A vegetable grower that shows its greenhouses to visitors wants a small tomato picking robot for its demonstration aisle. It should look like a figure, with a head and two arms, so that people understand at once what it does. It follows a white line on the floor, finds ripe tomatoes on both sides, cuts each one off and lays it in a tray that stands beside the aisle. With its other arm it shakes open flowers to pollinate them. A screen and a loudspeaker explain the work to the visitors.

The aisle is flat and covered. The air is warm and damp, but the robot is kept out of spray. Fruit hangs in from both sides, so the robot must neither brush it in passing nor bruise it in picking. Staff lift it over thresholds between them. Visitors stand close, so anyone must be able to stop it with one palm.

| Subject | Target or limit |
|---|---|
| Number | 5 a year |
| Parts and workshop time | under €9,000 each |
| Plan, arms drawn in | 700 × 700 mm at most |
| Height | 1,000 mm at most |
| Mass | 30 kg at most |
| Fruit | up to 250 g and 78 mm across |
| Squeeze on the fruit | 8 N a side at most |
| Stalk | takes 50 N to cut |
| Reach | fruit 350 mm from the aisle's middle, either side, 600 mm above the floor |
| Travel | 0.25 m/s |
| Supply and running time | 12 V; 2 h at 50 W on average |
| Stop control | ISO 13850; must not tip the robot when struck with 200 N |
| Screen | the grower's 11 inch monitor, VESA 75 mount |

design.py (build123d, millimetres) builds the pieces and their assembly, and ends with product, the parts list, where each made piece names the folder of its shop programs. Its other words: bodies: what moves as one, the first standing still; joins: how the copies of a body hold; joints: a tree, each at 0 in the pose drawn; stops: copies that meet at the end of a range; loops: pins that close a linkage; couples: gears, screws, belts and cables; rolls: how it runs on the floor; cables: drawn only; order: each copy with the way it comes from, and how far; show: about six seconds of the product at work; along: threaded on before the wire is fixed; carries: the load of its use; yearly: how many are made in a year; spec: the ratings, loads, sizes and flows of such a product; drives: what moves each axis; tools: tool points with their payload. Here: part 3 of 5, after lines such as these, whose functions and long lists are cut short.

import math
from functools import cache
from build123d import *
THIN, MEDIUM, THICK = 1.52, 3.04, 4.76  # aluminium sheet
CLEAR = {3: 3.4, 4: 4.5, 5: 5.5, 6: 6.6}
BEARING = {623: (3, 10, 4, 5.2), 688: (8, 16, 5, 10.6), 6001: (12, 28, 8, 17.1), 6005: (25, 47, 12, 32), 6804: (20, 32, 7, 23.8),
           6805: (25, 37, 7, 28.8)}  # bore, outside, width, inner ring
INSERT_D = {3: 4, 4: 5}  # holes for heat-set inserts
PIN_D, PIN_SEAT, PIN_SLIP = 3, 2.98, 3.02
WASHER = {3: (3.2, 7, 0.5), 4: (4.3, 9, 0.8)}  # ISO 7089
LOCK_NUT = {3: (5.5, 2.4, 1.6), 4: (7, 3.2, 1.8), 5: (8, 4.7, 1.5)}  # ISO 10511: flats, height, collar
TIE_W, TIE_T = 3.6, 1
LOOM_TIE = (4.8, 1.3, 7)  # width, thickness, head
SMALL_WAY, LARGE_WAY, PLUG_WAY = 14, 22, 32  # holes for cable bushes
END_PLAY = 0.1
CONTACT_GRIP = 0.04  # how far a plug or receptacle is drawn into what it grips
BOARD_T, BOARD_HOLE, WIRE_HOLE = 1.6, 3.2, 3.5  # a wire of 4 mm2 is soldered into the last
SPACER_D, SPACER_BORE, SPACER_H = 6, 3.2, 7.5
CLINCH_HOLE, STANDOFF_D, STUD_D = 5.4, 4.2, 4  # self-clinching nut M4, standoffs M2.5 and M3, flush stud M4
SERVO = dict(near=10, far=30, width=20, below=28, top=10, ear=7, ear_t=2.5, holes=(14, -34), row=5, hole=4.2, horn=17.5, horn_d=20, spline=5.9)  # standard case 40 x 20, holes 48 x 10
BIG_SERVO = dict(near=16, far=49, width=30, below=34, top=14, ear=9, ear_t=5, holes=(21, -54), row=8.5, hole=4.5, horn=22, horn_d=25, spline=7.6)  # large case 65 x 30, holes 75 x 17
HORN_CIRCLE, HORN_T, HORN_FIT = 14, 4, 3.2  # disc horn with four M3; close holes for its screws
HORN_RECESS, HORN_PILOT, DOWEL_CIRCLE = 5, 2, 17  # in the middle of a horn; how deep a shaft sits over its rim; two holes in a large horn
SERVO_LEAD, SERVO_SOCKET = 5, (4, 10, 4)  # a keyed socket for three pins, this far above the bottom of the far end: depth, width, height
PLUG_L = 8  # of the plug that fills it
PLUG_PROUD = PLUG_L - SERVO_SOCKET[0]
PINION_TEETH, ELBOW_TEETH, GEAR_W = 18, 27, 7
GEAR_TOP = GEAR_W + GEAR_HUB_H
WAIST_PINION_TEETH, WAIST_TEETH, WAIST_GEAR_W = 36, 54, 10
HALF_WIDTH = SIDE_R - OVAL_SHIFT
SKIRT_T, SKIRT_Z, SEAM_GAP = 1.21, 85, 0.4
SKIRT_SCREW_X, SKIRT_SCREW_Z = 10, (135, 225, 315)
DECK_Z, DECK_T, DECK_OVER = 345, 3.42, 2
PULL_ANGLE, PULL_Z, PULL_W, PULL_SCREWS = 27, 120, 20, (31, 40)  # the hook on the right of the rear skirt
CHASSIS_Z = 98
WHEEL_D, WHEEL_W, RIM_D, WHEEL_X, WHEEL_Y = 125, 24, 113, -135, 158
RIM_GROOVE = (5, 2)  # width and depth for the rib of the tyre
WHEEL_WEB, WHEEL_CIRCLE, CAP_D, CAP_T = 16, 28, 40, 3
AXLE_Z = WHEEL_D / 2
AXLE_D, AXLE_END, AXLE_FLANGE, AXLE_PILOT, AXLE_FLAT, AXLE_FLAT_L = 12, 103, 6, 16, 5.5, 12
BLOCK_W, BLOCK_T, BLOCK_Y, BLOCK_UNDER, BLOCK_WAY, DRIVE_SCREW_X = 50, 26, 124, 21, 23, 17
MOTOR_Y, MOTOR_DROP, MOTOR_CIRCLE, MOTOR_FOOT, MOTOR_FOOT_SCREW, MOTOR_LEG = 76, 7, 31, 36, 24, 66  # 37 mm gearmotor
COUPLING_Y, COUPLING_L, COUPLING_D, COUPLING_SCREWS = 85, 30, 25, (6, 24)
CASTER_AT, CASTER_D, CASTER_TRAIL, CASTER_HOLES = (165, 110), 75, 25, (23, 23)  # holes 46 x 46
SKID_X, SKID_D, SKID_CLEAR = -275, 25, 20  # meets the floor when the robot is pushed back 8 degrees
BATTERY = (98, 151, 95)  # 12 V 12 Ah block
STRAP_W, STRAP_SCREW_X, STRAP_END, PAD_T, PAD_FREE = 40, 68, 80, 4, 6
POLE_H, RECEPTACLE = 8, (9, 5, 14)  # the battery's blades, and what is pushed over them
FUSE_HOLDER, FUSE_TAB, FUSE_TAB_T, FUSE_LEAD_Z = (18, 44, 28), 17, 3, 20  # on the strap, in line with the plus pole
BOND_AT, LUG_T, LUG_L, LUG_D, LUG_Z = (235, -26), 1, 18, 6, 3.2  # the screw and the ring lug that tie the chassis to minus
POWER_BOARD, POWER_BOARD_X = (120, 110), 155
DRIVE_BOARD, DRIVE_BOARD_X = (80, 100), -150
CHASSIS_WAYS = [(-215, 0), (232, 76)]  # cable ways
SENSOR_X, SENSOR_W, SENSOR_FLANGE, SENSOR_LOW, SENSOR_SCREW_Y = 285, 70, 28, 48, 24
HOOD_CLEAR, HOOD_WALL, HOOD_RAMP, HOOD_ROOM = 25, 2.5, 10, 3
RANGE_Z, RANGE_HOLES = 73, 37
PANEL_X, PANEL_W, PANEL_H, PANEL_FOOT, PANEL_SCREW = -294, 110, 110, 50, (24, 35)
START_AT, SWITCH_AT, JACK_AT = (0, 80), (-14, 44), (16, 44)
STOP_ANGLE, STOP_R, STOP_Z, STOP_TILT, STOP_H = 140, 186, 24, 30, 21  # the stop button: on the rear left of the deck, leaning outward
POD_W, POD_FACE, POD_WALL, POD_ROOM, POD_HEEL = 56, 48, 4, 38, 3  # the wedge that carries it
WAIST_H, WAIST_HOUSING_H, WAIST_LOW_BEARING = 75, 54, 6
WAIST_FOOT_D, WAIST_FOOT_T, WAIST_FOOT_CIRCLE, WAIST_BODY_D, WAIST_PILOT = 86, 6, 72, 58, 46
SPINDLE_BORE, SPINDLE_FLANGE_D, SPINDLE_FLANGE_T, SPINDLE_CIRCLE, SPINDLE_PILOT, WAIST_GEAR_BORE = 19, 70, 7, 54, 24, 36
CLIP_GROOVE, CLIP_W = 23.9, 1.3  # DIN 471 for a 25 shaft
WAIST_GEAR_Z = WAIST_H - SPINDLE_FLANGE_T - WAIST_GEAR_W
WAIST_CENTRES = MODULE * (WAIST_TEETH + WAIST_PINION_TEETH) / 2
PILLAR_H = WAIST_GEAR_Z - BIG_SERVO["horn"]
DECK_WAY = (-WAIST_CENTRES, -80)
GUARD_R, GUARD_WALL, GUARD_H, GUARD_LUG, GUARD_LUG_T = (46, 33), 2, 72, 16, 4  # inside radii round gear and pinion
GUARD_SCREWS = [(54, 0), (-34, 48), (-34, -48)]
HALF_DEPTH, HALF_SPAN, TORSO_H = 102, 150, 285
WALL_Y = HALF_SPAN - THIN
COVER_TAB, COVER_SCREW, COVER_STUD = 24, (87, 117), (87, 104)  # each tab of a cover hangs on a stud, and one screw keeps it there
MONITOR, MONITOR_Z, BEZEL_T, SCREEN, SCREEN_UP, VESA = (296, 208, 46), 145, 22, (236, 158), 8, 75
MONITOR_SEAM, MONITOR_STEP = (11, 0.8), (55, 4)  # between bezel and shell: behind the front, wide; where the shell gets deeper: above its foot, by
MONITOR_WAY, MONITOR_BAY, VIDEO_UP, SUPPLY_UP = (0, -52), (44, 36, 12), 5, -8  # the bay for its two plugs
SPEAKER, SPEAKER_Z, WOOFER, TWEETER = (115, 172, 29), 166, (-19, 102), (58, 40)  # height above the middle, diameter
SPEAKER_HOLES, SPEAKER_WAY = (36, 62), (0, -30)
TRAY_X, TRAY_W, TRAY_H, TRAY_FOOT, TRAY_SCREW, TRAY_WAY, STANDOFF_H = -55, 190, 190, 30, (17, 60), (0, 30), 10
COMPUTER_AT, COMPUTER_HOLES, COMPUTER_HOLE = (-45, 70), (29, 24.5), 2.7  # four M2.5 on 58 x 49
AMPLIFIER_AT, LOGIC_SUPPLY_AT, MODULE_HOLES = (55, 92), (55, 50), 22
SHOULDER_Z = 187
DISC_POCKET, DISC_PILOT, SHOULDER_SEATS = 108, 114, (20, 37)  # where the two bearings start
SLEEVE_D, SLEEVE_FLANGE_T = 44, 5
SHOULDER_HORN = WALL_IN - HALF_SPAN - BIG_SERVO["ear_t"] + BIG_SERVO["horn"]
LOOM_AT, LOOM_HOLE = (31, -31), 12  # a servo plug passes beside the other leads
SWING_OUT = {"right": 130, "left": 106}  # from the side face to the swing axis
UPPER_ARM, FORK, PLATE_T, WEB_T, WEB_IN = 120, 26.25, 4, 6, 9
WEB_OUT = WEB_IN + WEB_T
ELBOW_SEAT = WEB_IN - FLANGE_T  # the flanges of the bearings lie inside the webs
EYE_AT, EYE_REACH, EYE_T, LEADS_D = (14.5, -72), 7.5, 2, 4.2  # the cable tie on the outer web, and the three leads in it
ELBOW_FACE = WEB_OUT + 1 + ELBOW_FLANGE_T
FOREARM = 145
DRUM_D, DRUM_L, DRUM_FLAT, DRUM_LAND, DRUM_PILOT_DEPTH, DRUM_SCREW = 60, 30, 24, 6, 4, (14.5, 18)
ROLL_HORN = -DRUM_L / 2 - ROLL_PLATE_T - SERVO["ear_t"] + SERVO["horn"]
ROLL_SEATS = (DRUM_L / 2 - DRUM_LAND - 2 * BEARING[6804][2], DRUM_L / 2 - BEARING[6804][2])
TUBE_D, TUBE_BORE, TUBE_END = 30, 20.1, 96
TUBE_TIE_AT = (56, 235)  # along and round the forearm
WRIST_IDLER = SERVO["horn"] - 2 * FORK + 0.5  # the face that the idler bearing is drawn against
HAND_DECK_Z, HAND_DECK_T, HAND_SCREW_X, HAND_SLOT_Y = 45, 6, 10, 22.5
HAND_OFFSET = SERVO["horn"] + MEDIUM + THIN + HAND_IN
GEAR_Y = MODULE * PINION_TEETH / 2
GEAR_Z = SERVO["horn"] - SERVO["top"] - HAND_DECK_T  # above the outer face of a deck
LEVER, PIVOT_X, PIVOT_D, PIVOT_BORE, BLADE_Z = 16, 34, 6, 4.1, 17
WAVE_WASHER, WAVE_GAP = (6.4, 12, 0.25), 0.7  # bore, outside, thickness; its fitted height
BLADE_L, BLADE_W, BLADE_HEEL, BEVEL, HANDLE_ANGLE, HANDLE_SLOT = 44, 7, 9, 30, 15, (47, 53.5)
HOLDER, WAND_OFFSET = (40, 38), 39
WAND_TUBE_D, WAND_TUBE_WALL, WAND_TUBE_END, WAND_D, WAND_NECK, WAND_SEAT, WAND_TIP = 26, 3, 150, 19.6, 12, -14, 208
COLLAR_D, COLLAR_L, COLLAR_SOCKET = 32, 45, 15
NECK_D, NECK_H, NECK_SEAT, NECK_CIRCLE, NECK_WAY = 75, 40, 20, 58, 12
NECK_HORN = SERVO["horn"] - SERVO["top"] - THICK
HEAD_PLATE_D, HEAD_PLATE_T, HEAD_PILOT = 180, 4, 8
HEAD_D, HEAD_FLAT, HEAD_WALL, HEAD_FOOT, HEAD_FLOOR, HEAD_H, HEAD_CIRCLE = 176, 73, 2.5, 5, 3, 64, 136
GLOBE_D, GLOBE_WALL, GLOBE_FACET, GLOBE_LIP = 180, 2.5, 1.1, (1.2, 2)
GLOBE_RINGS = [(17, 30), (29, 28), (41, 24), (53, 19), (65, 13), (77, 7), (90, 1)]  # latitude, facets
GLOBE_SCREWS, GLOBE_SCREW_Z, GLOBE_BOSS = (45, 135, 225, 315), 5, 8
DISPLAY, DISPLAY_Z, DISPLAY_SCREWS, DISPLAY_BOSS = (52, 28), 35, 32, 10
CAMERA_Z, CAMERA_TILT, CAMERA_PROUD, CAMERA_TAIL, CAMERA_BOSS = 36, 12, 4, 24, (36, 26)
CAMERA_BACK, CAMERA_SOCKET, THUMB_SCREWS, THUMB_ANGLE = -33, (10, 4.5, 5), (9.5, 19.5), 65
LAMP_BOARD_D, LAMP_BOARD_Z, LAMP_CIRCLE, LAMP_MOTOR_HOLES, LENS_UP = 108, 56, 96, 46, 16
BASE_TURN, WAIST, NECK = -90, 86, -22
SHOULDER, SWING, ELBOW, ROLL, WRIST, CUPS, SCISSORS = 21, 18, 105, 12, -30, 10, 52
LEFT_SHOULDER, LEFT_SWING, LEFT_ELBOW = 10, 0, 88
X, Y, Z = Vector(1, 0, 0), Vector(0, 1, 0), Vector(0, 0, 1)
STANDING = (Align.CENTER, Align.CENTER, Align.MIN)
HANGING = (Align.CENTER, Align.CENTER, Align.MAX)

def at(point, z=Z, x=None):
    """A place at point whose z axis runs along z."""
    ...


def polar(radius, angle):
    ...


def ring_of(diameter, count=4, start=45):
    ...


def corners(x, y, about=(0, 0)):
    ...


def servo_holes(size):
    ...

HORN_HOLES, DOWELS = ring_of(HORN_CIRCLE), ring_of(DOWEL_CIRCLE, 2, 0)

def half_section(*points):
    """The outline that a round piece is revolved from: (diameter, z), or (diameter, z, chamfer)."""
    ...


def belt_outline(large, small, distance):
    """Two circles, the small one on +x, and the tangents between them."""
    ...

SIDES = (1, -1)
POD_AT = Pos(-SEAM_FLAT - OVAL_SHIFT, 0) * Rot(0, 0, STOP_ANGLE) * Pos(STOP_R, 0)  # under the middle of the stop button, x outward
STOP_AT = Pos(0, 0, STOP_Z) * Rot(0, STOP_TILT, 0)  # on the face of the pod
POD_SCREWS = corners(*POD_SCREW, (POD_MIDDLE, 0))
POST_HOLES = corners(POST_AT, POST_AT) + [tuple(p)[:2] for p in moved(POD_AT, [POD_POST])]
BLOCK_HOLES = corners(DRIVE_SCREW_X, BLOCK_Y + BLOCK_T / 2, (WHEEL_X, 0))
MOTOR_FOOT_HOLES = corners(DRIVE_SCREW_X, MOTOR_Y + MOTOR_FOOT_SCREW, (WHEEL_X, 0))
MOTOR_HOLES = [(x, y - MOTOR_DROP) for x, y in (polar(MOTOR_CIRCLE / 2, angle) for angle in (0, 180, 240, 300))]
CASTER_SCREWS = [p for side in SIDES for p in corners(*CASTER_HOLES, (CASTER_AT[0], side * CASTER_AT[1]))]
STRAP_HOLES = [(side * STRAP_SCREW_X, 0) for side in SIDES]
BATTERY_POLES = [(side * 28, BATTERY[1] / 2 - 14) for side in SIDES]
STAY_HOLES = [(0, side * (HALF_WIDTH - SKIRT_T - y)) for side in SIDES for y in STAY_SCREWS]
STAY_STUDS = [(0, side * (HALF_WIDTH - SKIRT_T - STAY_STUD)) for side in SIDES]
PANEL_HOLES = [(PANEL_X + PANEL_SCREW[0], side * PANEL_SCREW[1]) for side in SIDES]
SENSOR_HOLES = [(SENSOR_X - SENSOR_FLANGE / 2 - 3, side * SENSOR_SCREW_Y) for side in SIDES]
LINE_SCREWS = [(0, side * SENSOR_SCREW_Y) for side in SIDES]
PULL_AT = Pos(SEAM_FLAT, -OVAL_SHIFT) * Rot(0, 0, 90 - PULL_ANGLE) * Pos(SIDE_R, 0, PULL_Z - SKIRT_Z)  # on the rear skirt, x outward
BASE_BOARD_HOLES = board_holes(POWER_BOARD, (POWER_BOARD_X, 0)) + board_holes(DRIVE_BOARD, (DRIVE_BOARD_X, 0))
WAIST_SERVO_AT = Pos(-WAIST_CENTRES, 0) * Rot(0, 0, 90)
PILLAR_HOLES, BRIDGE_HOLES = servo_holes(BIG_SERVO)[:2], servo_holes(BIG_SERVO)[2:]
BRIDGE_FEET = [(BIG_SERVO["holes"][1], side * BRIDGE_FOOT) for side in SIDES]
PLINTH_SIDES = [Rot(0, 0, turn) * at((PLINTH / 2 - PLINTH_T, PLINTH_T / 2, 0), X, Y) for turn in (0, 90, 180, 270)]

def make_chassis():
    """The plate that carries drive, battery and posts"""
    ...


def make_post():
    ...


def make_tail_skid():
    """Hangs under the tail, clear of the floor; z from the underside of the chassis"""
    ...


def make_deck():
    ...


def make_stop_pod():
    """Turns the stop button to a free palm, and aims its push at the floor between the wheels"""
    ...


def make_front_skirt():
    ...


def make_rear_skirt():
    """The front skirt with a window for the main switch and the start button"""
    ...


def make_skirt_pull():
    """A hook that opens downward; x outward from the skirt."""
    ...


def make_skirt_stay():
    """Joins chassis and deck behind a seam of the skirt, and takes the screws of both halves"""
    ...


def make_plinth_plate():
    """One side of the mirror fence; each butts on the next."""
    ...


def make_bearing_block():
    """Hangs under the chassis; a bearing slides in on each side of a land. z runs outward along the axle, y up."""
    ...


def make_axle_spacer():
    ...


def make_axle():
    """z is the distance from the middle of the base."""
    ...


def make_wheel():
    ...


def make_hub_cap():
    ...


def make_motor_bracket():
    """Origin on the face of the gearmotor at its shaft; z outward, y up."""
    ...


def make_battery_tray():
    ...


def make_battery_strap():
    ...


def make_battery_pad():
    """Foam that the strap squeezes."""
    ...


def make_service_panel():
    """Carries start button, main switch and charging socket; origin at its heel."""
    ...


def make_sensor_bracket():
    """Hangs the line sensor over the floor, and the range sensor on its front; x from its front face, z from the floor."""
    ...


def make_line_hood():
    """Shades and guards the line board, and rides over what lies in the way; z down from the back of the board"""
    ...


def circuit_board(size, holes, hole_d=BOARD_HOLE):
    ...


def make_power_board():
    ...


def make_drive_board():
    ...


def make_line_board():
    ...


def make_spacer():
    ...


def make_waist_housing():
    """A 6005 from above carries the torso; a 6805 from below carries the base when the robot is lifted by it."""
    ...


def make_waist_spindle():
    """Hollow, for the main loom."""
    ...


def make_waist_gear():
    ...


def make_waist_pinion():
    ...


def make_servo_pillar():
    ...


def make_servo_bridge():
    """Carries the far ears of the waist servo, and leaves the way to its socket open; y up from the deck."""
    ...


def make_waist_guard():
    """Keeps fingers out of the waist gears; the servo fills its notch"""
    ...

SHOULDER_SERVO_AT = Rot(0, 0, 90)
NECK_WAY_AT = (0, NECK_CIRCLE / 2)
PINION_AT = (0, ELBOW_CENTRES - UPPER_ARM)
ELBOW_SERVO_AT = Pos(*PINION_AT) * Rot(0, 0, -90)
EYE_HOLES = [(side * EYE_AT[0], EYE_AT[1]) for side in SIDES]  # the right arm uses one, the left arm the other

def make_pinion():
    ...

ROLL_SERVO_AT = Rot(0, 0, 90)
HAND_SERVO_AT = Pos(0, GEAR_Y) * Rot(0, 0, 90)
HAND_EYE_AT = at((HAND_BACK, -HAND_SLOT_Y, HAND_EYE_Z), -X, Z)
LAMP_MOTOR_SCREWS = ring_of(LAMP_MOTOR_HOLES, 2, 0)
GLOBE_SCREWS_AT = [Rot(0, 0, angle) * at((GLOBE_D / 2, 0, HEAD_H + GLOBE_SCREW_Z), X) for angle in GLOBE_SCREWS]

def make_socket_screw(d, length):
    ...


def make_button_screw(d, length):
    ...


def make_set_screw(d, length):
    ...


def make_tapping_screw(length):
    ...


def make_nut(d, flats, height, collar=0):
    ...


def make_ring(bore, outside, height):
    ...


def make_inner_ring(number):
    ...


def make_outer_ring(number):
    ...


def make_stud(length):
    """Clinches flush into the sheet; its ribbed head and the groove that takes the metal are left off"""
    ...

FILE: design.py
def make_eye_tie():
    """A cable tie whose head is screwed down at the origin; its loop lies toward +x."""
    loop = at((EYE_REACH, 0, LEADS_D / 2 + TIE_T), Y)
    with BuildPart() as tie:
        Cylinder(3.5, EYE_T, align=STANDING)
        Box(EYE_REACH - 1, TIE_W, EYE_T, align=(Align.MIN, Align.CENTER, Align.MIN))
        Hole(CLEAR[3] / 2)
        with Locations(loop):
            Cylinder(LEADS_D / 2 + TIE_T, TIE_W)
            Hole(LEADS_D / 2)
    return tie.part


def make_forearm_tie():
    """Holds the leads, toward +x, against the forearm."""
    with BuildPart() as tie:
        with Locations((-TUBE_D / 2 - TIE_T / 2, 0)):
            Box(4, 6, TIE_W, align=(Align.MAX, Align.CENTER, Align.MIN))
        for band, mode in ((TIE_T, Mode.ADD), (0, Mode.SUBTRACT)):
            extrude(belt_outline(TUBE_D / 2 + band, LEADS_D / 2 + band, (TUBE_D + LEADS_D) / 2), TIE_W, dir=Z, mode=mode)
    return tie.part


@cache
def make_pin(length):
    with BuildPart() as pin:
        revolve(half_section((0, 0), (PIN_D, 0, 0.3), (PIN_D, length, 0.3), (0, length)), Axis.Z)
    return pin.part


@cache
def make_insert(d, length):
    with BuildPart() as insert:
        Cylinder(INSERT_D[d] / 2, length, align=HANGING)
        Hole(d / 2)
    return insert.part


def make_cable_bush(hole):
    """Lines a hole in sheet; z = 0 lies under its rim. Its barbs are left off"""
    with BuildPart() as bush:
        revolve(half_section((hole - 2, -THICK), (hole, -THICK, 0.4), (hole, 0), (hole + 4, 0), (hole + 4, 1.5, 0.5), (hole - 2, 1.5, 0.7)), Axis.Z)
    return bush.part


def make_wave_washer():
    """Its bow is drawn 0.2 into the washer that flattens it."""
    bore, outside, thickness = WAVE_WASHER
    rise = WAVE_GAP + 0.2 - thickness
    with BuildPart() as washer:
        with BuildSketch(Plane.XZ):
            with BuildLine():
                for z in (0, thickness):
                    ThreePointArc((-outside / 2, z), (0, z + rise), (outside / 2, z))
                for side in SIDES:
                    Line((side * outside / 2, 0), (side * outside / 2, thickness))
            make_face()
        extrude(amount=outside / 2, both=True)
        add(make_ring(bore, outside - 0.1, 2), mode=Mode.INTERSECT)
    return washer.part


def make_clinch_nut():
    with BuildPart() as nut:
        revolve(half_section((4, -0.9), (CLINCH_HOLE, -0.9), (CLINCH_HOLE, 0), (7.9, 0), (7.9, 2), (4, 2)), Axis.Z)
    return nut.part


def open_ring(bore, outside, thickness, gap):
    with BuildPart() as clip:
        add(make_ring(bore, outside, thickness))
        Box(outside, gap, thickness, align=(Align.MIN, Align.CENTER, Align.MIN), mode=Mode.SUBTRACT)
    return clip.part


def make_e_clip():
    return open_ring(9, 18.5, 1.1, 7.6)


def make_circlip():
    return open_ring(CLIP_GROOVE, 28.6, 1.2, 3)


def make_servo_case(size):
    middle, length = (size["near"] - size["far"]) / 2, size["near"] + size["far"]
    with BuildPart() as case:
        with BuildSketch(Plane.XY.offset(-size["below"])):
            with Locations((middle, 0)):
                RectangleRounded(length, size["width"], 2)
        extrude(amount=size["below"] + size["top"])
        chamfer(case.faces().filter_by(Axis.Z).edges(), 0.8)
        with BuildSketch():
            with Locations((middle, 0)):
                RectangleRounded(length + 2 * size["ear"], size["width"] - 1, 2)
            with Locations(servo_holes(size)):
                Circle(size["hole"] / 2, mode=Mode.SUBTRACT)
        extrude(amount=size["ear_t"])
        with Locations((0, 0, size["top"])):
            Cylinder(size["spline"] / 2 + 1.4, 2, align=STANDING)
            Hole(size["spline"] / 2 + 0.05, 5)
        with Locations((SERVO_SOCKET[0] / 2 - size["far"], 0, SERVO_LEAD - size["below"])):
            Box(*SERVO_SOCKET, mode=Mode.SUBTRACT)
    return case.part


def make_servo_plug():
    """x from its tail into the socket; its key and its three contacts are left off"""
    with BuildPart() as plug:
        Box(PLUG_L, SERVO_SOCKET[1] + CONTACT_GRIP, SERVO_SOCKET[2] + CONTACT_GRIP, align=(Align.MIN, Align.CENTER, Align.CENTER))
        Box(1, SERVO_SOCKET[1] + 1, SERVO_SOCKET[2] + 1, align=(Align.MIN, Align.CENTER, Align.CENTER))  # ledge to pull it by
    return plug.part


def make_servo_horn(size):
    """Output spline and disc horn, drawn as one"""
    root, disc, spline = size["top"] - 4.9, size["horn"] - HORN_T, size["spline"]
    with BuildPart() as horn:
        revolve(half_section((0, root), (spline, root), (spline, disc), (size["horn_d"], disc), (size["horn_d"], size["horn"], 0.3),
                             (HORN_RECESS, size["horn"]), (HORN_RECESS, disc + 2), (0, disc + 2)), Axis.Z)
        with Locations([(x, y, size["horn"]) for x, y in HORN_HOLES]):
            Hole(1.5, HORN_T)
        if size is BIG_SERVO:
            with Locations([(x, y, size["horn"]) for x, y in DOWELS]):
                Hole(PIN_SLIP / 2, HORN_T)
    return horn.part


def motor_shaft(d, length):
    """A shaft with a flat toward -y."""
    with BuildPart() as shaft:
        revolve(half_section((0, -4), (d, -4), (d, length, 0.3), (0, length)), Axis.Z)
        with Locations((0, -d / 2, 7)):
            Box(d, 1, length, align=STANDING, mode=Mode.SUBTRACT)
    return shaft.part


def make_wheel_motor():
    with BuildPart() as motor:
        with Locations((0, -MOTOR_DROP)):
            Cylinder(18.5, 26, align=HANGING)
            Cylinder(16.5, 57, align=HANGING)
            with Locations((0, 0, -57)):
                Cylinder(17.5, 13, align=HANGING)  # encoder cap
        Cylinder(6, 6, align=STANDING)
        Hole(3.05, 4.1)
        with Locations((0, 0, 6)):
            Hole(3.05, 6)
        with Locations(MOTOR_HOLES):
            Hole(1.5, 6)
    return motor.part


def make_coupling():
    with BuildPart() as coupling:
        third = COUPLING_L / 3
        revolve(half_section((6, 0), (COUPLING_D, 0, 0.5), (COUPLING_D, third + 2), (COUPLING_D - 2, third + 2), (COUPLING_D - 2, 2 * third - 2),
                             (COUPLING_D, 2 * third - 2), (COUPLING_D, COUPLING_L, 0.5),
                             (AXLE_D, COUPLING_L), (AXLE_D, 2 * third - 3), (6, 2 * third - 3)), Axis.Z)
        with Locations([at((0, -COUPLING_D / 2, z), -Y) for z in COUPLING_SCREWS]):
            Hole(2, COUPLING_D / 2)
    return coupling.part


def make_tyre():
    with BuildPart() as tyre:
        add(make_ring(RIM_D - 3, WHEEL_D, WHEEL_W))  # it is stretched onto the rim
        fillet(tyre.edges().filter_by(GeomType.CIRCLE).group_by(SortBy.RADIUS)[-1], 4)
        with Locations((0, 0, (WHEEL_W - RIM_GROOVE[0]) / 2)):
            add(make_ring(RIM_D - 3 - 2 * RIM_GROOVE[1], RIM_D, RIM_GROOVE[0]))
    return tyre.part


def make_caster_plate():
    """z from the underside of the chassis."""
    with BuildPart() as plate:
        with BuildSketch():
            RectangleRounded(2 * CASTER_HOLES[0] + 14, 2 * CASTER_HOLES[1] + 14, 5)
        extrude(amount=-3)
        Cylinder(20, 9, align=HANGING)
        with Locations(corners(*CASTER_HOLES)):
            Hole(CLEAR[5] / 2)
        with Locations((0, 0, -9)):
            Hole(6.05, 6)
    return plate.part


def make_caster_fork():
    """Swivel head, trailing arm and the spring between them, which keeps the driven wheels on an uneven floor; drawn as one"""
    axle, pivot = Vector(-CASTER_TRAIL, CASTER_D / 2 - CHASSIS_Z), Vector(17, -42)
    with BuildPart() as fork:
        with BuildSketch(Plane.XZ):
            Polygon((35, -11), (-20, -11), (-20, -14), (pivot.X - 6, pivot.Y), (pivot.X + 6, pivot.Y), (35, -32), align=None)
            SlotCenterPoint((axle + pivot) / 2, axle, 16)
        extrude(amount=15, both=True)
        with Locations((-18, 0, -14)):
            Box(100, 25, 100, align=HANGING, mode=Mode.SUBTRACT)
        with Locations((pivot.X - 2, 0, pivot.Y)):
            Box(3, 25, 25, align=STANDING)  # the arm's lever
        with Locations(at((pivot.X - 1, 0, -24), X)):
            Cylinder(6.5, 17, align=STANDING)  # spring
        with Locations((0, 0, -9.1)):
            Cylinder(20, 4.9, align=HANGING)
        with Locations((0, 0, -3.1)):
            Cylinder(6, 7, align=HANGING)
        with Locations([at((pin.X, 0, pin.Y), Y) for pin in (axle, pivot)]):
            Cylinder(4, 34)
    return fork.part


def make_caster_wheel():
    with BuildPart() as wheel:
        Cylinder(CASTER_D / 2, 24)
        fillet(wheel.edges().filter_by(GeomType.CIRCLE), 6)
        Hole(4.05)
    return wheel.part


def make_battery():
    with BuildPart() as battery:
        with BuildSketch():
            RectangleRounded(*BATTERY[:2], 3)
        extrude(amount=BATTERY[2])
        with Locations([(x, y, BATTERY[2]) for x, y in BATTERY_POLES]):
            Box(6.3, 0.8, POLE_H, align=STANDING)  # blade terminals 6.3 x 0.8
    return battery.part


def make_battery_terminal():
    """A receptacle for a blade 6.3 x 0.8, in a sleeve that leaves no metal bare."""
    with BuildPart() as terminal:
        with BuildSketch():
            RectangleRounded(*RECEPTACLE[:2], 1.5)
        extrude(amount=RECEPTACLE[2])
        Box(6.3 - CONTACT_GRIP, 0.8 - CONTACT_GRIP, POLE_H + 0.5, align=STANDING, mode=Mode.SUBTRACT)
    return terminal.part


def make_fuse_holder():
    """A lead enters each end, and a cap covers the fuse; its tab lies toward -x."""
    width, length, height = FUSE_HOLDER
    with BuildPart() as holder:
        with BuildSketch():
            RectangleRounded(width, length, 2)
        extrude(amount=height)
        chamfer(holder.edges().group_by(Axis.Z)[-1], 1)
        with BuildSketch():
            SlotCenterPoint((-FUSE_TAB / 2, 0), (0, 0), 12)
            with Locations((-FUSE_TAB, 0)):
                Circle(CLEAR[4] / 2, mode=Mode.SUBTRACT)
        extrude(amount=FUSE_TAB_T)
    return holder.part


def make_bond_lug():
    """Its barrel lies toward +y."""
    with BuildPart() as lug:
        Cylinder(4.5, LUG_T, align=STANDING)
        Box(5, LUG_L / 2, LUG_T, align=(Align.CENTER, Align.MIN, Align.MIN))
        with Locations(at((0, LUG_L, LUG_Z), Y)):
            Cylinder(LUG_D / 2, 11, align=HANGING)
        Hole(WASHER[4][0] / 2)
    return lug.part


def make_range_sensor():
    with BuildPart() as sensor:
        Box(29.5, 13, 13, align=STANDING)
        Box(44.5, 8, 2.5, align=STANDING)
        with Locations([(side * RANGE_HOLES / 2, 0) for side in SIDES]):
            Hole(1.6)
        with Locations([(side * 9.5, 0, 13) for side in SIDES]):
            Hole(4, 1.5)
    return sensor.part


def make_stop_button():
    with BuildPart() as button:
        revolve(half_section((0, -42), (20, -42), (20, -16), (22, -16), (22, 0), (29, 0), (29, 5), (20, 5), (20, 11), (30, 11),
                             (30, STOP_H - 2, 3), (0, STOP_H)), Axis.Z)
    return button.part


def make_start_button():
    with BuildPart() as button:
        revolve(half_section((0, -28), (14, -28), (14, -12), (16, -12), (16, 0), (18, 0), (18, 2, 0.5), (12, 2), (12, 5, 0.5), (0, 5)), Axis.Z)
    return button.part


def make_main_switch():
    """z = 0 lies behind the panel."""
    with BuildPart() as switch:
        Box(17, 28, 18, align=HANGING)
        Cylinder(6, 11, align=STANDING)
        with Locations(Pos(0, 0, 8) * Rot(-10, 0, 0)):
            Cone(2, 2.6, 17, align=STANDING)
        with Locations([(0, side * 9, -18) for side in SIDES]):
            Box(6.3, 0.8, 8, align=HANGING)
    return switch.part


def make_charging_socket():
    with BuildPart() as socket:
        revolve(half_section((0, -13), (6.5, -13), (6.5, -8), (8, -8), (8, 0), (10, 0), (10, 2), (5.7, 2), (5.7, -7), (2.1, -7), (2.1, 0), (0, 0)),
                Axis.Z)
    return socket.part


def make_monitor():
    """z outward from the face that sits on the torso."""
    width, height, depth = MONITOR
    with BuildPart() as case:
        with BuildSketch():
            RectangleRounded(width - 90, height - 60, 10)
        with BuildSketch(Plane.XY.offset(depth - BEZEL_T)):
            RectangleRounded(width - 60, height - 30, 10)
        loft()
        with BuildSketch(Plane.XY.offset(depth - BEZEL_T)):
            RectangleRounded(width, height, 4)
        extrude(amount=BEZEL_T)
        fillet(case.faces().sort_by(Axis.Z)[-1].edges(), 2)
        with BuildSketch(Plane.XY.offset(depth - BEZEL_T)):
            with Locations((0, MONITOR_STEP[0] / 2)):
                RectangleRounded(width, height - MONITOR_STEP[0], 4)
        extrude(amount=-MONITOR_STEP[1])
        with BuildSketch(Plane.XY.offset(depth - MONITOR_SEAM[0])):
            Rectangle(width + 2, height + 2)
            RectangleRounded(width - 2 * MONITOR_SEAM[1], height - 2 * MONITOR_SEAM[1], 3, mode=Mode.SUBTRACT)
        extrude(amount=-MONITOR_SEAM[1], mode=Mode.SUBTRACT)
        with BuildSketch(Plane.XY.offset(depth)):
            with Locations((0, SCREEN_UP)):
                Rectangle(SCREEN[0] + 6, SCREEN[1] + 6)
        with BuildSketch(Plane.XY.offset(depth - 3)):
            with Locations((0, SCREEN_UP)):
                Rectangle(*SCREEN)
        loft(mode=Mode.SUBTRACT)
        with Locations((0, SCREEN_UP, depth - 3)):
            Box(*SCREEN, 4, align=HANGING, mode=Mode.SUBTRACT)
        with Locations((0, 13 - height / 2, depth)), GridLocations(16, 0, 5, 1):
            Cylinder(3, 1, align=STANDING)  # menu keys
        with Locations(corners(VESA / 2, VESA / 2)):
            Hole(2, 10)  # VESA 75
        with Locations(MONITOR_WAY):
            Box(*MONITOR_BAY, align=STANDING, mode=Mode.SUBTRACT)
            with Locations((0, VIDEO_UP, MONITOR_BAY[2])):
                Box(14, 4.6, 6, align=STANDING, mode=Mode.SUBTRACT)  # HDMI type A
            with Locations((0, SUPPLY_UP, MONITOR_BAY[2])):
                Hole(2.85, 6)  # DC plug 5.5 x 2.1
    return case.part


def make_screen():
    with BuildPart() as screen:
        with Locations((0, SCREEN_UP, MONITOR[2] - 3)):
            Box(*SCREEN, 4, align=HANGING)
    return screen.part


def make_loudspeaker():
    width, height, depth = SPEAKER
    with BuildPart() as case:
        with BuildSketch():
            RectangleRounded(width, height, 4)
        extrude(amount=depth)
        fillet(case.faces().sort_by(Axis.Z)[-1].edges(), 1.5)
        with Locations((0, WOOFER[0], depth)):
            Hole(WOOFER[1] / 2, 3)
        with Locations((0, WOOFER[0], depth - 3)):
            Cone(WOOFER[1] / 2 - 2.5, WOOFER[1] / 2 - 12, 4, align=STANDING)  # grille
        with Locations((0, TWEETER[0], depth)):
            Cone(TWEETER[1] / 4, TWEETER[1] / 2, 5, align=HANGING, mode=Mode.SUBTRACT)
        with Locations((0, TWEETER[0], depth - 10)):
            Sphere(9)
        with Locations(corners(*SPEAKER_HOLES)):
            Hole(2, 10)
    return case.part


def make_woofer_ring():
    return make_ring(WOOFER[1] - 5, WOOFER[1], 4)


def make_computer():
    with BuildPart() as computer:
        with Locations((-10, 0)):
            add(circuit_board((85, 56), corners(*COMPUTER_HOLES, (10, 0)), COMPUTER_HOLE))
        with Locations([(-44, y, BOARD_T) for y in (-18, 0, 18)]):
            Box(19, 15, 15, align=STANDING)  # USB and network sockets
        with Locations((0, 24.5, BOARD_T)):
            Box(51, 5, 8.5, align=STANDING)  # pin header
        with Locations((2, 0, BOARD_T)):
            Box(26, 26, 3, align=STANDING)
            with GridLocations(4, 0, 7, 1):
                Box(1.5, 26, 10, align=STANDING)  # heat sink
    return computer.part


def make_small_module():
    """Amplifier or 5 V converter: a board with two terminal blocks."""
    with BuildPart() as module:
        add(circuit_board((2 * MODULE_HOLES + 10, 30), [(side * MODULE_HOLES, 0) for side in SIDES]))
        with Locations([(side * 12, 0, BOARD_T) for side in SIDES]):
            Box(8, 20, 10, align=STANDING)
        with Locations((0, 0, BOARD_T)):
            Box(12, 12, 7, align=STANDING)
    return module.part


def make_wand():
    with BuildPart() as wand:
        revolve(half_section((0, WAND_SEAT), (WAND_D, WAND_SEAT, 2), (WAND_D, WAND_TUBE_END - 0.5, 2), (WAND_NECK, WAND_TUBE_END - 0.5),
                             (WAND_NECK, WAND_TIP - 10), (4, WAND_TIP), (0, WAND_TIP)), Axis.Z)
    return wand.part


def make_globe():
    radius = GLOBE_D / 2
    with BuildPart() as globe:
        Sphere(radius, arc_size1=0, align=STANDING)
        for row, (latitude, count) in enumerate(GLOBE_RINGS):
            out, up = polar(1, latitude)
            for x, y in ring_of(2 * out, count, 5 + row * 180 / count):
                split(bisect_by=Plane(Vector(x, y, up) * (radius - GLOBE_FACET), z_dir=(x, y, up)), keep=Keep.BOTTOM)
        Cylinder(radius + GLOBE_LIP[0], GLOBE_LIP[1], align=STANDING)
        Sphere(radius - GLOBE_WALL, mode=Mode.SUBTRACT)
        Cylinder(radius - GLOBE_WALL + 0.05, 2 * GLOBE_SCREW_Z + 1, align=STANDING, mode=Mode.SUBTRACT)
        with Locations([Pos(0, 0, -HEAD_H) * place for place in GLOBE_SCREWS_AT]):
            Hole(1.6, 5)
    return globe.part


def make_camera():
    with BuildPart() as camera:
        revolve(half_section((0, CAMERA_BACK), (CAMERA_TAIL, CAMERA_BACK, 1), (CAMERA_TAIL, 0), (36, 0), (36, 3, 1), (28, 3), (28, 6), (31, 6, 0.6),
                             (31, 13, 0.6), (28, 13), (28, 16), (31, 16, 0.6), (31, 23, 0.6), (27, 23), (27, 32, 0.6),
                             (22, 32), (16, 28), (0, 29)), Axis.Z)
        with Locations([Rot(0, 0, THUMB_ANGLE) * at((15, 0, z), X) for z in THUMB_SCREWS]):
            Cylinder(1, 3, align=STANDING)  # thumb screws of the focus and iris rings
            with Locations((0, 0, 3)):
                Cylinder(2, 3, align=STANDING)
        with Locations((0, 0, CAMERA_BACK)):
            Box(*CAMERA_SOCKET, align=STANDING, mode=Mode.SUBTRACT)  # JST PH, four pins: this end of its USB lead passes the neck
    return camera.part


def make_display():
    with BuildPart() as display:
        Box(*DISPLAY, DISPLAY_BOSS, align=HANGING)
        with Locations((0, 0, -DISPLAY_BOSS - BOARD_T)):
            add(circuit_board((2 * DISPLAY_SCREWS + 8, DISPLAY[1] + 4), [(side * DISPLAY_SCREWS, 0) for side in SIDES]))
        with BuildSketch():
            with GridLocations(9, 0, 4, 1):
                Rectangle(6.5, 13)
            with GridLocations(9, 5.8, 4, 2):
                Rectangle(3.7, 4.4, mode=Mode.SUBTRACT)
        extrude(amount=-0.4, mode=Mode.SUBTRACT)
    return display.part


def make_lamp_motor():
    with BuildPart() as motor:
        Cylinder(18, 20, align=HANGING)
        with BuildSketch():
            SlotCenterToCenter(LAMP_MOTOR_HOLES, 8)
        extrude(amount=-5)
        Hole(2.05, 4.1)
        with Locations(LAMP_MOTOR_SCREWS):
            Hole(1.5)
    return motor.part


def make_lens():
    with BuildPart() as lens:
        revolve(half_section((0, 0), (12, 0), (12, 8), (50, 5), (96, -2), (98, 1), (70, 10), (36, 15), (0, 16)), Axis.Z)
        with Locations((0, 0, -LENS_UP)):
            add(motor_shaft(3.98, LENS_UP + 9), mode=Mode.SUBTRACT)
    return lens.part


# ======== Where everything stands
OVER = Rot(180, 0, 0)


def spots(frame, points, z=0, under=False):
    """Places in a frame at height z; under: turned over, for what comes from below."""
    return [frame * Pos(x, y, z) * (OVER if under else Pos()) for x, y in points]

def meshed(turn, bearing, teeth, other_teeth):
    """The turn of a gear that stands in the direction bearing from one with that turn, so that tooth meets gap."""
    return bearing + 180 + 180 / other_teeth - (turn - bearing) * teeth / other_teeth


BASE = Rot(0, 0, BASE_TURN)
CHASSIS = BASE * Pos(0, 0, CHASSIS_Z)
AXLES = [BASE * at((WHEEL_X, 0, AXLE_Z), Y * side, X * -side) for side in SIDES]
MOTORS = [axle * Pos(0, 0, MOTOR_Y) for axle in AXLES]
AXLE_BEARINGS = [axle * Pos(0, 0, BLOCK_Y + z) for axle in AXLES for z in (0, BLOCK_T - BEARING[6001][2])]
CASTERS = [CHASSIS * Pos(CASTER_AT[0], side * CASTER_AT[1]) for side in SIDES]
CASTER_AXLES = [caster * at((-CASTER_TRAIL, 0, CASTER_D / 2 - CHASSIS_Z), Y) for caster in CASTERS]
BATTERY_AT = CHASSIS * Pos(0, 0, THICK + THIN)
FUSE = BATTERY_AT * Pos(BATTERY_POLES[0][0], 0, BATTERY[2] + PAD_T + THIN)
BOND = CHASSIS * Pos(*BOND_AT, THICK)
STAYS = [CHASSIS * Rot(0, 0, 90 * side) * Pos(HALF_WIDTH - SKIRT_T, 0, THICK) for side in SIDES]
PANEL = CHASSIS * Pos(PANEL_X, 0, THICK)
START, SWITCH, JACK = (PANEL * at((0, y, z), -X, -Y) for y, z in (START_AT, SWITCH_AT, JACK_AT))
REAR_SKIRT = BASE * Pos(0, 0, SKIRT_Z) * Rot(0, 0, 180)
PULL = REAR_SKIRT * PULL_AT
RANGE_SENSOR = BASE * at((SENSOR_X, 0, RANGE_Z), X, Y)
LINE_SENSOR = BASE * Pos(SENSOR_HOLES[0][0], 0, SENSOR_LOW - SPACER_H) * OVER
POWER, DRIVE = (CHASSIS * Pos(x, 0, THICK + SPACER_H) for x in (POWER_BOARD_X, DRIVE_BOARD_X))
DECK = BASE * Pos(0, 0, DECK_Z)
POD = DECK * POD_AT
STOP = POD * STOP_AT
WAIST_SERVO = DECK * WAIST_SERVO_AT * Pos(0, 0, PILLAR_H)
WAIST_PINION = DECK * Pos(-WAIST_CENTRES, 0, WAIST_GEAR_Z) * Rot(0, 0, meshed(WAIST, 180, WAIST_TEETH, WAIST_PINION_TEETH))
SPINDLE = DECK * Rot(0, 0, WAIST)
TORSO = SPINDLE * Pos(0, 0, WAIST_H)
ROOF = TORSO * Pos(0, 0, TORSO_H)
TURNED = [TORSO, TORSO * Rot(0, 0, 180)]  # the back and the left side are the front and the right side, turned round
COVERS = [torso * at((HALF_DEPTH, 0, 0), X, Y) for torso in TURNED]
CLINCH_NUTS = [cover * at((side * (WALL_Y - THIN), COVER_SCREW[1], COVER_SCREW[0] - HALF_DEPTH), X * -side) for cover in COVERS for side in SIDES]
SPEAKER_AT, MONITOR_AT = COVERS[0] * Pos(0, SPEAKER_Z), COVERS[1] * Pos(0, MONITOR_Z)
TRAY = TORSO * at((TRAY_X, 0, THICK), X, Y)
ON_TRAY = TRAY * Pos(0, 0, STANDOFF_H - MEDIUM)
WALLS = [torso * at((0, -WALL_Y, 0), -Y, X) for torso in TURNED]
DISCS = [wall * Pos(0, SHOULDER_Z, THIN) for wall in WALLS]
SHOULDER_SERVOS = [disc * SHOULDER_SERVO_AT * Pos(0, 0, SHOULDER_HORN - BIG_SERVO["horn"]) for disc in DISCS]
SHOULDER_BEARINGS = [disc * Pos(0, 0, z) for disc in DISCS for z in SHOULDER_SEATS]
LOOM_TIE_Z = -THIN - THICK - 1.5 - LOOM_TIE[0]
LOOM_TIES = [disc * Pos(*LOOM_AT, LOOM_TIE_Z) * Rot(0, 0, 135) for disc in DISCS]
HUBS = [disc * Rot(0, 0, angle) for disc, angle in zip(DISCS, (SHOULDER, -LEFT_SHOULDER))]
YOKES = [hub * at((FORK - SERVO["horn"], 0, out), X, Z) for hub, out in zip(HUBS, SWING_OUT.values())]
UPPER_ARMS = [hub * at((0, 0, out), Y, X) * Rot(-angle, 0, 0) for hub, out, angle in zip(HUBS, SWING_OUT.values(), (SWING, LEFT_SWING))]
HORN_PLATES = [arm * at((FORK, 0, 0), X, Y) for arm in UPPER_ARMS]
IDLER_PLATES = [arm * at((-FORK, 0, 0), -X, -Y) for arm in UPPER_ARMS]
WEBS = [arm * at((0, 0, 0), Y, -X) for arm in UPPER_ARMS]
ELBOW_SERVOS = [web * ELBOW_SERVO_AT * Pos(0, 0, -SERVO["horn"]) for web in WEBS]
ELBOW_TURNS = (270 - ELBOW, 270 + LEFT_ELBOW)
ELBOWS = [web * Pos(0, -UPPER_ARM) * Rot(0, 0, turn) for web, turn in zip(WEBS, ELBOW_TURNS)]
ELBOW_PINIONS = [web * Pos(*PINION_AT) * Rot(0, 0, meshed(turn, 90, ELBOW_TEETH, PINION_TEETH)) for web, turn in zip(WEBS, ELBOW_TURNS)]
ELBOW_BEARINGS = [elbow * turn * Pos(0, 0, ELBOW_SEAT) for elbow in ELBOWS for turn in (Pos(), OVER)]
EYES = [web * at((*hole, -WEB_OUT), -Z, X * side) for web, hole, side in zip(WEBS, EYE_HOLES, SIDES)]
DRUM = ELBOWS[0] * at((0, 0, ELBOW_FACE + DRUM_FLAT), X, Z)
WAND = ELBOWS[1] * at((0, 0, WAND_OFFSET), X, Z)
COLLAR = WAND * Pos(0, 0, WAND_TUBE_END - COLLAR_SOCKET)
ROLL_SERVO = DRUM * ROLL_SERVO_AT * Pos(0, 0, ROLL_HORN - SERVO["horn"])
ROLL_BEARINGS = [DRUM * Pos(0, 0, z) for z in ROLL_SEATS]
FORE = DRUM * Rot(0, 0, ROLL)
TUBE_TIE = FORE * Pos(0, 0, TUBE_TIE_AT[0]) * Rot(0, 0, TUBE_TIE_AT[1])
WRIST_SERVO = FORE * at((0, 0, FOREARM), X, Z)
HAND = FORE * at((HAND_OFFSET, 0, FOREARM), Y, Z) * Rot(0, -WRIST, 0)
WRIST_HORN = HAND * at((0, -HAND_OFFSET, 0), Y, X)
IDLER_BEARINGS = [*IDLER_PLATES, WRIST_HORN * Pos(0, 0, WRIST_IDLER) * OVER]
EYES += [HAND * HAND_EYE_AT]
HAND_DECKS = [HAND * turn * Pos(0, 0, HAND_DECK_Z) for turn in (OVER, Pos())]  # cups below, scissors above
HAND_SERVOS = [deck * HAND_SERVO_AT * Pos(0, 0, GEAR_Z - SERVO["horn"]) for deck in HAND_DECKS]
DRIVERS = [deck * Pos(0, GEAR_Y, GEAR_Z) * Rot(0, 0, turn) for deck, turn in zip(HAND_DECKS, (CUPS, 180 - SCISSORS))]
IDLERS = [deck * Pos(0, -GEAR_Y, GEAR_Z) * Rot(0, 0, -turn) for deck, turn in zip(HAND_DECKS, (CUPS, 180 - SCISSORS))]
FINGERS = [gear * Pos(0, 0, GEAR_TOP) for gear in (DRIVERS[0], IDLERS[0])]
LEVERS = [gear * Pos(0, 0, GEAR_TOP) for gear in (DRIVERS[1], IDLERS[1])]
PIVOT = HAND_DECKS[1] * Pos(PIVOT_X, 0)
BLADE_TURN = math.degrees(math.atan2(GEAR_Y + polar(LEVER, SCISSORS)[1], PIVOT_X + polar(LEVER, SCISSORS)[0])) - HANDLE_ANGLE
BLADES = [PIVOT * Pos(0, 0, BLADE_Z + THIN) * turn * Rot(0, 0, BLADE_TURN) for turn in (OVER, Pos())]
NECK_SERVO = ROOF * Pos(0, 0, NECK_HORN - SERVO["horn"])
NECK_BEARINGS = [ROOF * Pos(0, 0, NECK_SEAT + k * BEARING[6804][2]) for k in range(2)]
NECK_TURNED = ROOF * Rot(0, 0, NECK)
HEAD = NECK_TURNED * Pos(0, 0, NECK_H + HEAD_PLATE_T)
LAMP = HEAD * Pos(0, 0, LAMP_BOARD_Z)
SMALL_BUSHES = [DECK * Pos(*DECK_WAY), ROOF * Pos(*NECK_WAY_AT, -THICK) * OVER,
                *[disc * Pos(*LOOM_AT, z) * OVER for z in (-THIN - THICK, SHOULDER_SEATS[0] - SLEEVE_FLANGE_T) for disc in DISCS]]
LARGE_BUSHES = [*spots(CHASSIS, CHASSIS_WAYS, THICK), TRAY * Pos(*TRAY_WAY)]
SERVOS = {  # by the joint that each drives: frame, size, copy, and the body that carries its case
    "waist": (WAIST_SERVO, BIG_SERVO, "Waist servo-1", "base"),
    "neck": (NECK_SERVO, SERVO, "Neck servo-1", "waist"),
    "right shoulder": (SHOULDER_SERVOS[0], BIG_SERVO, "Shoulder servo-1", "waist"),
    "left shoulder": (SHOULDER_SERVOS[1], BIG_SERVO, "Shoulder servo-2", "waist"),
    "right swing": (YOKES[0], SERVO, "Swing servo-1", "right shoulder"),
    "left swing": (YOKES[1], SERVO, "Swing servo-2", "left shoulder"),
    "right elbow": (ELBOW_SERVOS[0], SERVO, "Elbow servo-1", "right swing"),
    "left elbow": (ELBOW_SERVOS[1], SERVO, "Elbow servo-2", "left swing"),
    "forearm": (ROLL_SERVO, SERVO, "Roll servo-1", "right elbow"),
    "wrist": (WRIST_SERVO, SERVO, "Wrist servo-1", "forearm"),
    "cups": (HAND_SERVOS[0], SERVO, "Hand servo-1", "wrist"),
    "scissors": (HAND_SERVOS[1], SERVO, "Hand servo-2", "wrist"),
}
PLUGS = {name: frame * Pos(-size["far"] - PLUG_PROUD, 0, SERVO_LEAD - size["below"]) for name, (frame, size, *_) in SERVOS.items()}

if __name__ == "__main__":
    spacer, pinion, tapping_screw = make_spacer(), make_pinion(), make_tapping_screw(9.5)
    stud, lock_nut = make_stud(12), make_nut(4, *LOCK_NUT[4])
    servo_case, servo_horn, big_case, big_horn = (make(size) for size in (SERVO, BIG_SERVO) for make in (make_servo_case, make_servo_horn))
    many = lambda piece, places: [place * piece for place in places]
    assembly = Compound(children=[
        # base
        CHASSIS * make_chassis(),  # Chassis-1
        *many(make_bearing_block(), [axle * Pos(0, 0, BLOCK_Y) for axle in AXLES]),  # Bearing block
        *many(make_socket_screw(5, 16), spots(CHASSIS, BLOCK_HOLES, THICK)),  # Block screw
        *many(make_outer_ring(6001), AXLE_BEARINGS),  # Axle bearing
        *many(make_inner_ring(6001), AXLE_BEARINGS),  # Axle bearing inner
        *many(make_axle(), AXLES),  # Axle
        *many(make_axle_spacer(), [axle * Pos(0, 0, BLOCK_Y + BEARING[6001][2]) for axle in AXLES]),  # Axle spacer
        *many(make_e_clip(), [axle * Pos(0, 0, BLOCK_Y - END_PLAY - 1.2) * Rot(0, 0, 90) for axle in AXLES]),  # Axle clip
        *many(make_wheel(), [axle * Pos(0, 0, WHEEL_Y) for axle in AXLES]),  # Wheel
        *many(make_tyre(), [axle * Pos(0, 0, WHEEL_Y) for axle in AXLES]),  # Tyre
        *many(make_hub_cap(), [axle * Pos(0, 0, WHEEL_Y + WHEEL_WEB) for axle in AXLES]),  # Hub cap
        *many(make_socket_screw(4, 25), [p for axle in AXLES for p in spots(axle, ring_of(WHEEL_CIRCLE), WHEEL_Y + WHEEL_WEB + CAP_T)]),  # Wheel screw
        *many(make_motor_bracket(), MOTORS),  # Motor bracket
        *many(make_socket_screw(4, 8), spots(CHASSIS, MOTOR_FOOT_HOLES, -MEDIUM, True)),  # Motor bracket screw
        *many(make_wheel_motor(), MOTORS),  # Wheel motor
        *many(motor_shaft(6, 21), MOTORS),  # Wheel motor shaft
        *many(make_socket_screw(3, 8), [p for motor in MOTORS for p in spots(motor, MOTOR_HOLES, MEDIUM)]),  # Motor screw
        *many(make_coupling(), [axle * Pos(0, 0, COUPLING_Y) for axle in AXLES]),  # Coupling
        *many(make_set_screw(4, 6), [axle * at((0, -flat - 6, COUPLING_Y + z), -Y) for axle in AXLES for flat, z in zip((2.5, AXLE_FLAT), COUPLING_SCREWS)]),  # Coupling screw
        *many(make_caster_plate(), CASTERS),  # Caster plate
        *many(make_caster_fork(), CASTERS),  # Caster fork
        *many(make_caster_wheel(), CASTER_AXLES),  # Caster wheel
        *many(make_socket_screw(5, 16), spots(CHASSIS, CASTER_SCREWS, -3, True)),  # Caster screw
        *many(make_nut(5, *LOCK_NUT[5]), spots(CHASSIS, CASTER_SCREWS, THICK)),  # Caster nut
        CHASSIS * Pos(SKID_X, 0) * make_tail_skid(),  # Tail skid-1
        CHASSIS * Pos(SKID_X, 0, THICK) * make_socket_screw(6, 20),  # Skid screw-1
        BASE * Pos(SENSOR_X, 0) * make_sensor_bracket(),  # Sensor bracket-1
        *many(make_button_screw(4, 8), spots(CHASSIS, SENSOR_HOLES, -MEDIUM, True)),  # Sensor bracket screw
        RANGE_SENSOR * make_range_sensor(),  # Range sensor-1
        *many(make_button_screw(3, 6), spots(RANGE_SENSOR, ring_of(RANGE_HOLES, 2, 0), 2.5)),  # Range sensor screw
        LINE_SENSOR * make_line_board(),  # Line board-1
        LINE_SENSOR * make_line_hood(),  # Line hood-1
        *many(make_button_screw(3, 20), spots(LINE_SENSOR, LINE_SCREWS, BOARD_T + HOOD_ROOM)),  # Line board screw
        *many(make_nut(3, *LOCK_NUT[3]), spots(BASE, SENSOR_HOLES, SENSOR_LOW + MEDIUM)),  # Line board nut
        *many(spacer, spots(CHASSIS, BASE_BOARD_HOLES, THICK) + spots(BASE, SENSOR_HOLES, SENSOR_LOW - SPACER_H)),  # Board spacer
        POWER * make_power_board(),  # Power board-1
        DRIVE * make_drive_board(),  # Drive board-1
        *many(make_socket_screw(3, 14), spots(CHASSIS, BASE_BOARD_HOLES, THICK + SPACER_H + BOARD_T)),  # Base board screw
        CHASSIS * Pos(0, 0, THICK) * make_battery_tray(),  # Battery tray-1
        BATTERY_AT * make_battery(),  # Battery-1
        BATTERY_AT * Pos(0, 0, BATTERY[2]) * make_battery_pad(),  # Battery pad-1
        BATTERY_AT * make_battery_strap(),  # Battery strap-1
        *many(make_socket_screw(4, 8), spots(BATTERY_AT, STRAP_HOLES, THIN)),  # Strap screw
        *many(make_battery_terminal(), spots(BATTERY_AT, BATTERY_POLES, BATTERY[2])),  # Battery terminal
        FUSE * make_fuse_holder(),  # Main fuse holder-1
        FUSE * Pos(-FUSE_TAB, 0, -THIN) * stud,  # Strap stud-1
        FUSE * Pos(-FUSE_TAB, 0, FUSE_TAB_T) * lock_nut,  # Strap nut-1
        BOND * make_bond_lug(),  # Bond lug-1
        BOND * Pos(0, 0, LUG_T) * make_socket_screw(4, 8),  # Bond screw-1
        PANEL * make_service_panel(),  # Service panel-1
        *many(make_socket_screw(4, 8), spots(CHASSIS, PANEL_HOLES, THICK + MEDIUM)),  # Panel screw
        START * make_start_button(),  # Start button-1
        START * Pos(0, 0, -MEDIUM) * OVER * make_nut(16, 19, 3),  # Start button nut-1
        SWITCH * Pos(0, 0, -MEDIUM) * make_main_switch(),  # Main switch-1
        SWITCH * make_nut(12, 15, 2.5),  # Main switch nut-1
        JACK * make_charging_socket(),  # Charging socket-1
        JACK * Pos(0, 0, -MEDIUM) * OVER * make_nut(8, 13, 4),  # Charging socket nut-1
        *many(make_post(), spots(CHASSIS, POST_HOLES, THICK)),  # Post
        *many(make_socket_screw(6, 16), spots(CHASSIS, POST_HOLES, 0, True) + spots(DECK, POST_HOLES)),  # Post screw
        *many(make_skirt_stay(), STAYS),  # Skirt stay
        *many(make_socket_screw(4, 8), spots(CHASSIS, STAY_HOLES, THICK + MEDIUM)),  # Stay screw
        BASE * Pos(0, 0, SKIRT_Z) * make_front_skirt(),  # Front skirt-1
        REAR_SKIRT * make_rear_skirt(),  # Rear skirt-1
        PULL * make_skirt_pull(),  # Skirt pull-1
        *many(tapping_screw, [PULL * at((-SKIRT_T, 0, z), -X) for z in PULL_SCREWS]),  # Pull screw
        *many(make_button_screw(3, 5), [BASE * at((x * SKIRT_SCREW_X, side * HALF_WIDTH, z), Y * side) for side in SIDES for x in SIDES for z in SKIRT_SCREW_Z]),  # Skirt screw
        DECK * make_deck(),  # Deck-1
        *many(stud, spots(DECK, STAY_STUDS, 0, True)),  # Deck stud
        *many(lock_nut, spots(DECK, STAY_STUDS, -DECK_T - MEDIUM, True)),  # Stay nut
        POD * make_stop_pod(),  # Stop pod-1
        *many(make_tapping_screw(13), spots(POD, POD_SCREWS, -DECK_T, True)),  # Pod screw
        STOP * make_stop_button(),  # Stop button-1
        STOP * Pos(0, 0, -POD_WALL) * OVER * make_nut(22, 27, 4),  # Stop button nut-1
        *many(make_plinth_plate(), [DECK * side for side in PLINTH_SIDES]),  # Plinth plate
        *many(make_cable_bush(SMALL_WAY), SMALL_BUSHES),  # Small cable bush
        *many(make_cable_bush(LARGE_WAY), LARGE_BUSHES),  # Large cable bush
        MONITOR_AT * Pos(*MONITOR_WAY, -THIN) * OVER * make_cable_bush(PLUG_WAY),  # Monitor bush-1
        # waist
        DECK * make_waist_housing(),  # Waist housing-1
        *many(make_socket_screw(5, 10), spots(DECK, ring_of(WAIST_FOOT_CIRCLE), -DECK_T, True)),  # Waist housing screw
        DECK * Pos(0, 0, WAIST_HOUSING_H - BEARING[6005][2]) * make_outer_ring(6005),  # Upper waist bearing-1
        DECK * Pos(0, 0, WAIST_HOUSING_H - BEARING[6005][2]) * make_inner_ring(6005),  # Upper waist bearing inner-1
        DECK * Pos(0, 0, WAIST_LOW_BEARING) * make_outer_ring(6805),  # Lower waist bearing-1
        DECK * Pos(0, 0, WAIST_LOW_BEARING) * make_inner_ring(6805),  # Lower waist bearing inner-1
        SPINDLE * make_waist_spindle(),  # Waist spindle-1
        *many(make_cable_bush(SPINDLE_BORE), [SPINDLE * Pos(0, 0, WAIST_H + 4), SPINDLE * Pos(0, 0, 1) * OVER]),  # Spindle bush
        SPINDLE * Pos(0, 0, WAIST_LOW_BEARING - END_PLAY - 1.25) * make_circlip(),  # Waist circlip-1
        SPINDLE * Pos(0, 0, WAIST_GEAR_Z) * make_waist_gear(),  # Waist gear-1
        *many(make_button_screw(4, 16), spots(SPINDLE, ring_of(SPINDLE_CIRCLE), WAIST_GEAR_Z, True)),  # Waist gear screw
        *many(make_servo_pillar(), spots(WAIST_SERVO, PILLAR_HOLES, -PILLAR_H)),  # Servo pillar
        WAIST_SERVO * at((BIG_SERVO["holes"][1], 0, -PILLAR_H), X, Y) * make_servo_bridge(),  # Servo bridge-1
        *many(make_socket_screw(4, 10), spots(WAIST_SERVO, BRIDGE_FEET, -PILLAR_H - DECK_T, True)),  # Bridge foot screw
        *many(make_socket_screw(4, 12), spots(WAIST_SERVO, BRIDGE_HOLES, BIG_SERVO["ear_t"])),  # Bridge screw
        WAIST_SERVO * big_case,  # Waist servo-1
        WAIST_PINION * Pos(0, 0, -BIG_SERVO["horn"]) * big_horn,  # Waist servo horn-1
        *many(make_socket_screw(4, 50), spots(WAIST_SERVO, PILLAR_HOLES, BIG_SERVO["ear_t"])),  # Waist servo screw
        *many(lock_nut, spots(WAIST_SERVO, PILLAR_HOLES, -PILLAR_H - DECK_T, True)),  # Waist servo nut
        WAIST_PINION * make_waist_pinion(),  # Waist pinion-1
        *many(make_socket_screw(3, 14), spots(WAIST_PINION, HORN_HOLES, WAIST_GEAR_W)),  # Waist pinion screw
        DECK * make_waist_guard(),  # Waist guard-1
        *many(make_button_screw(3, 8), spots(DECK, GUARD_SCREWS, GUARD_LUG_T)),  # Guard screw
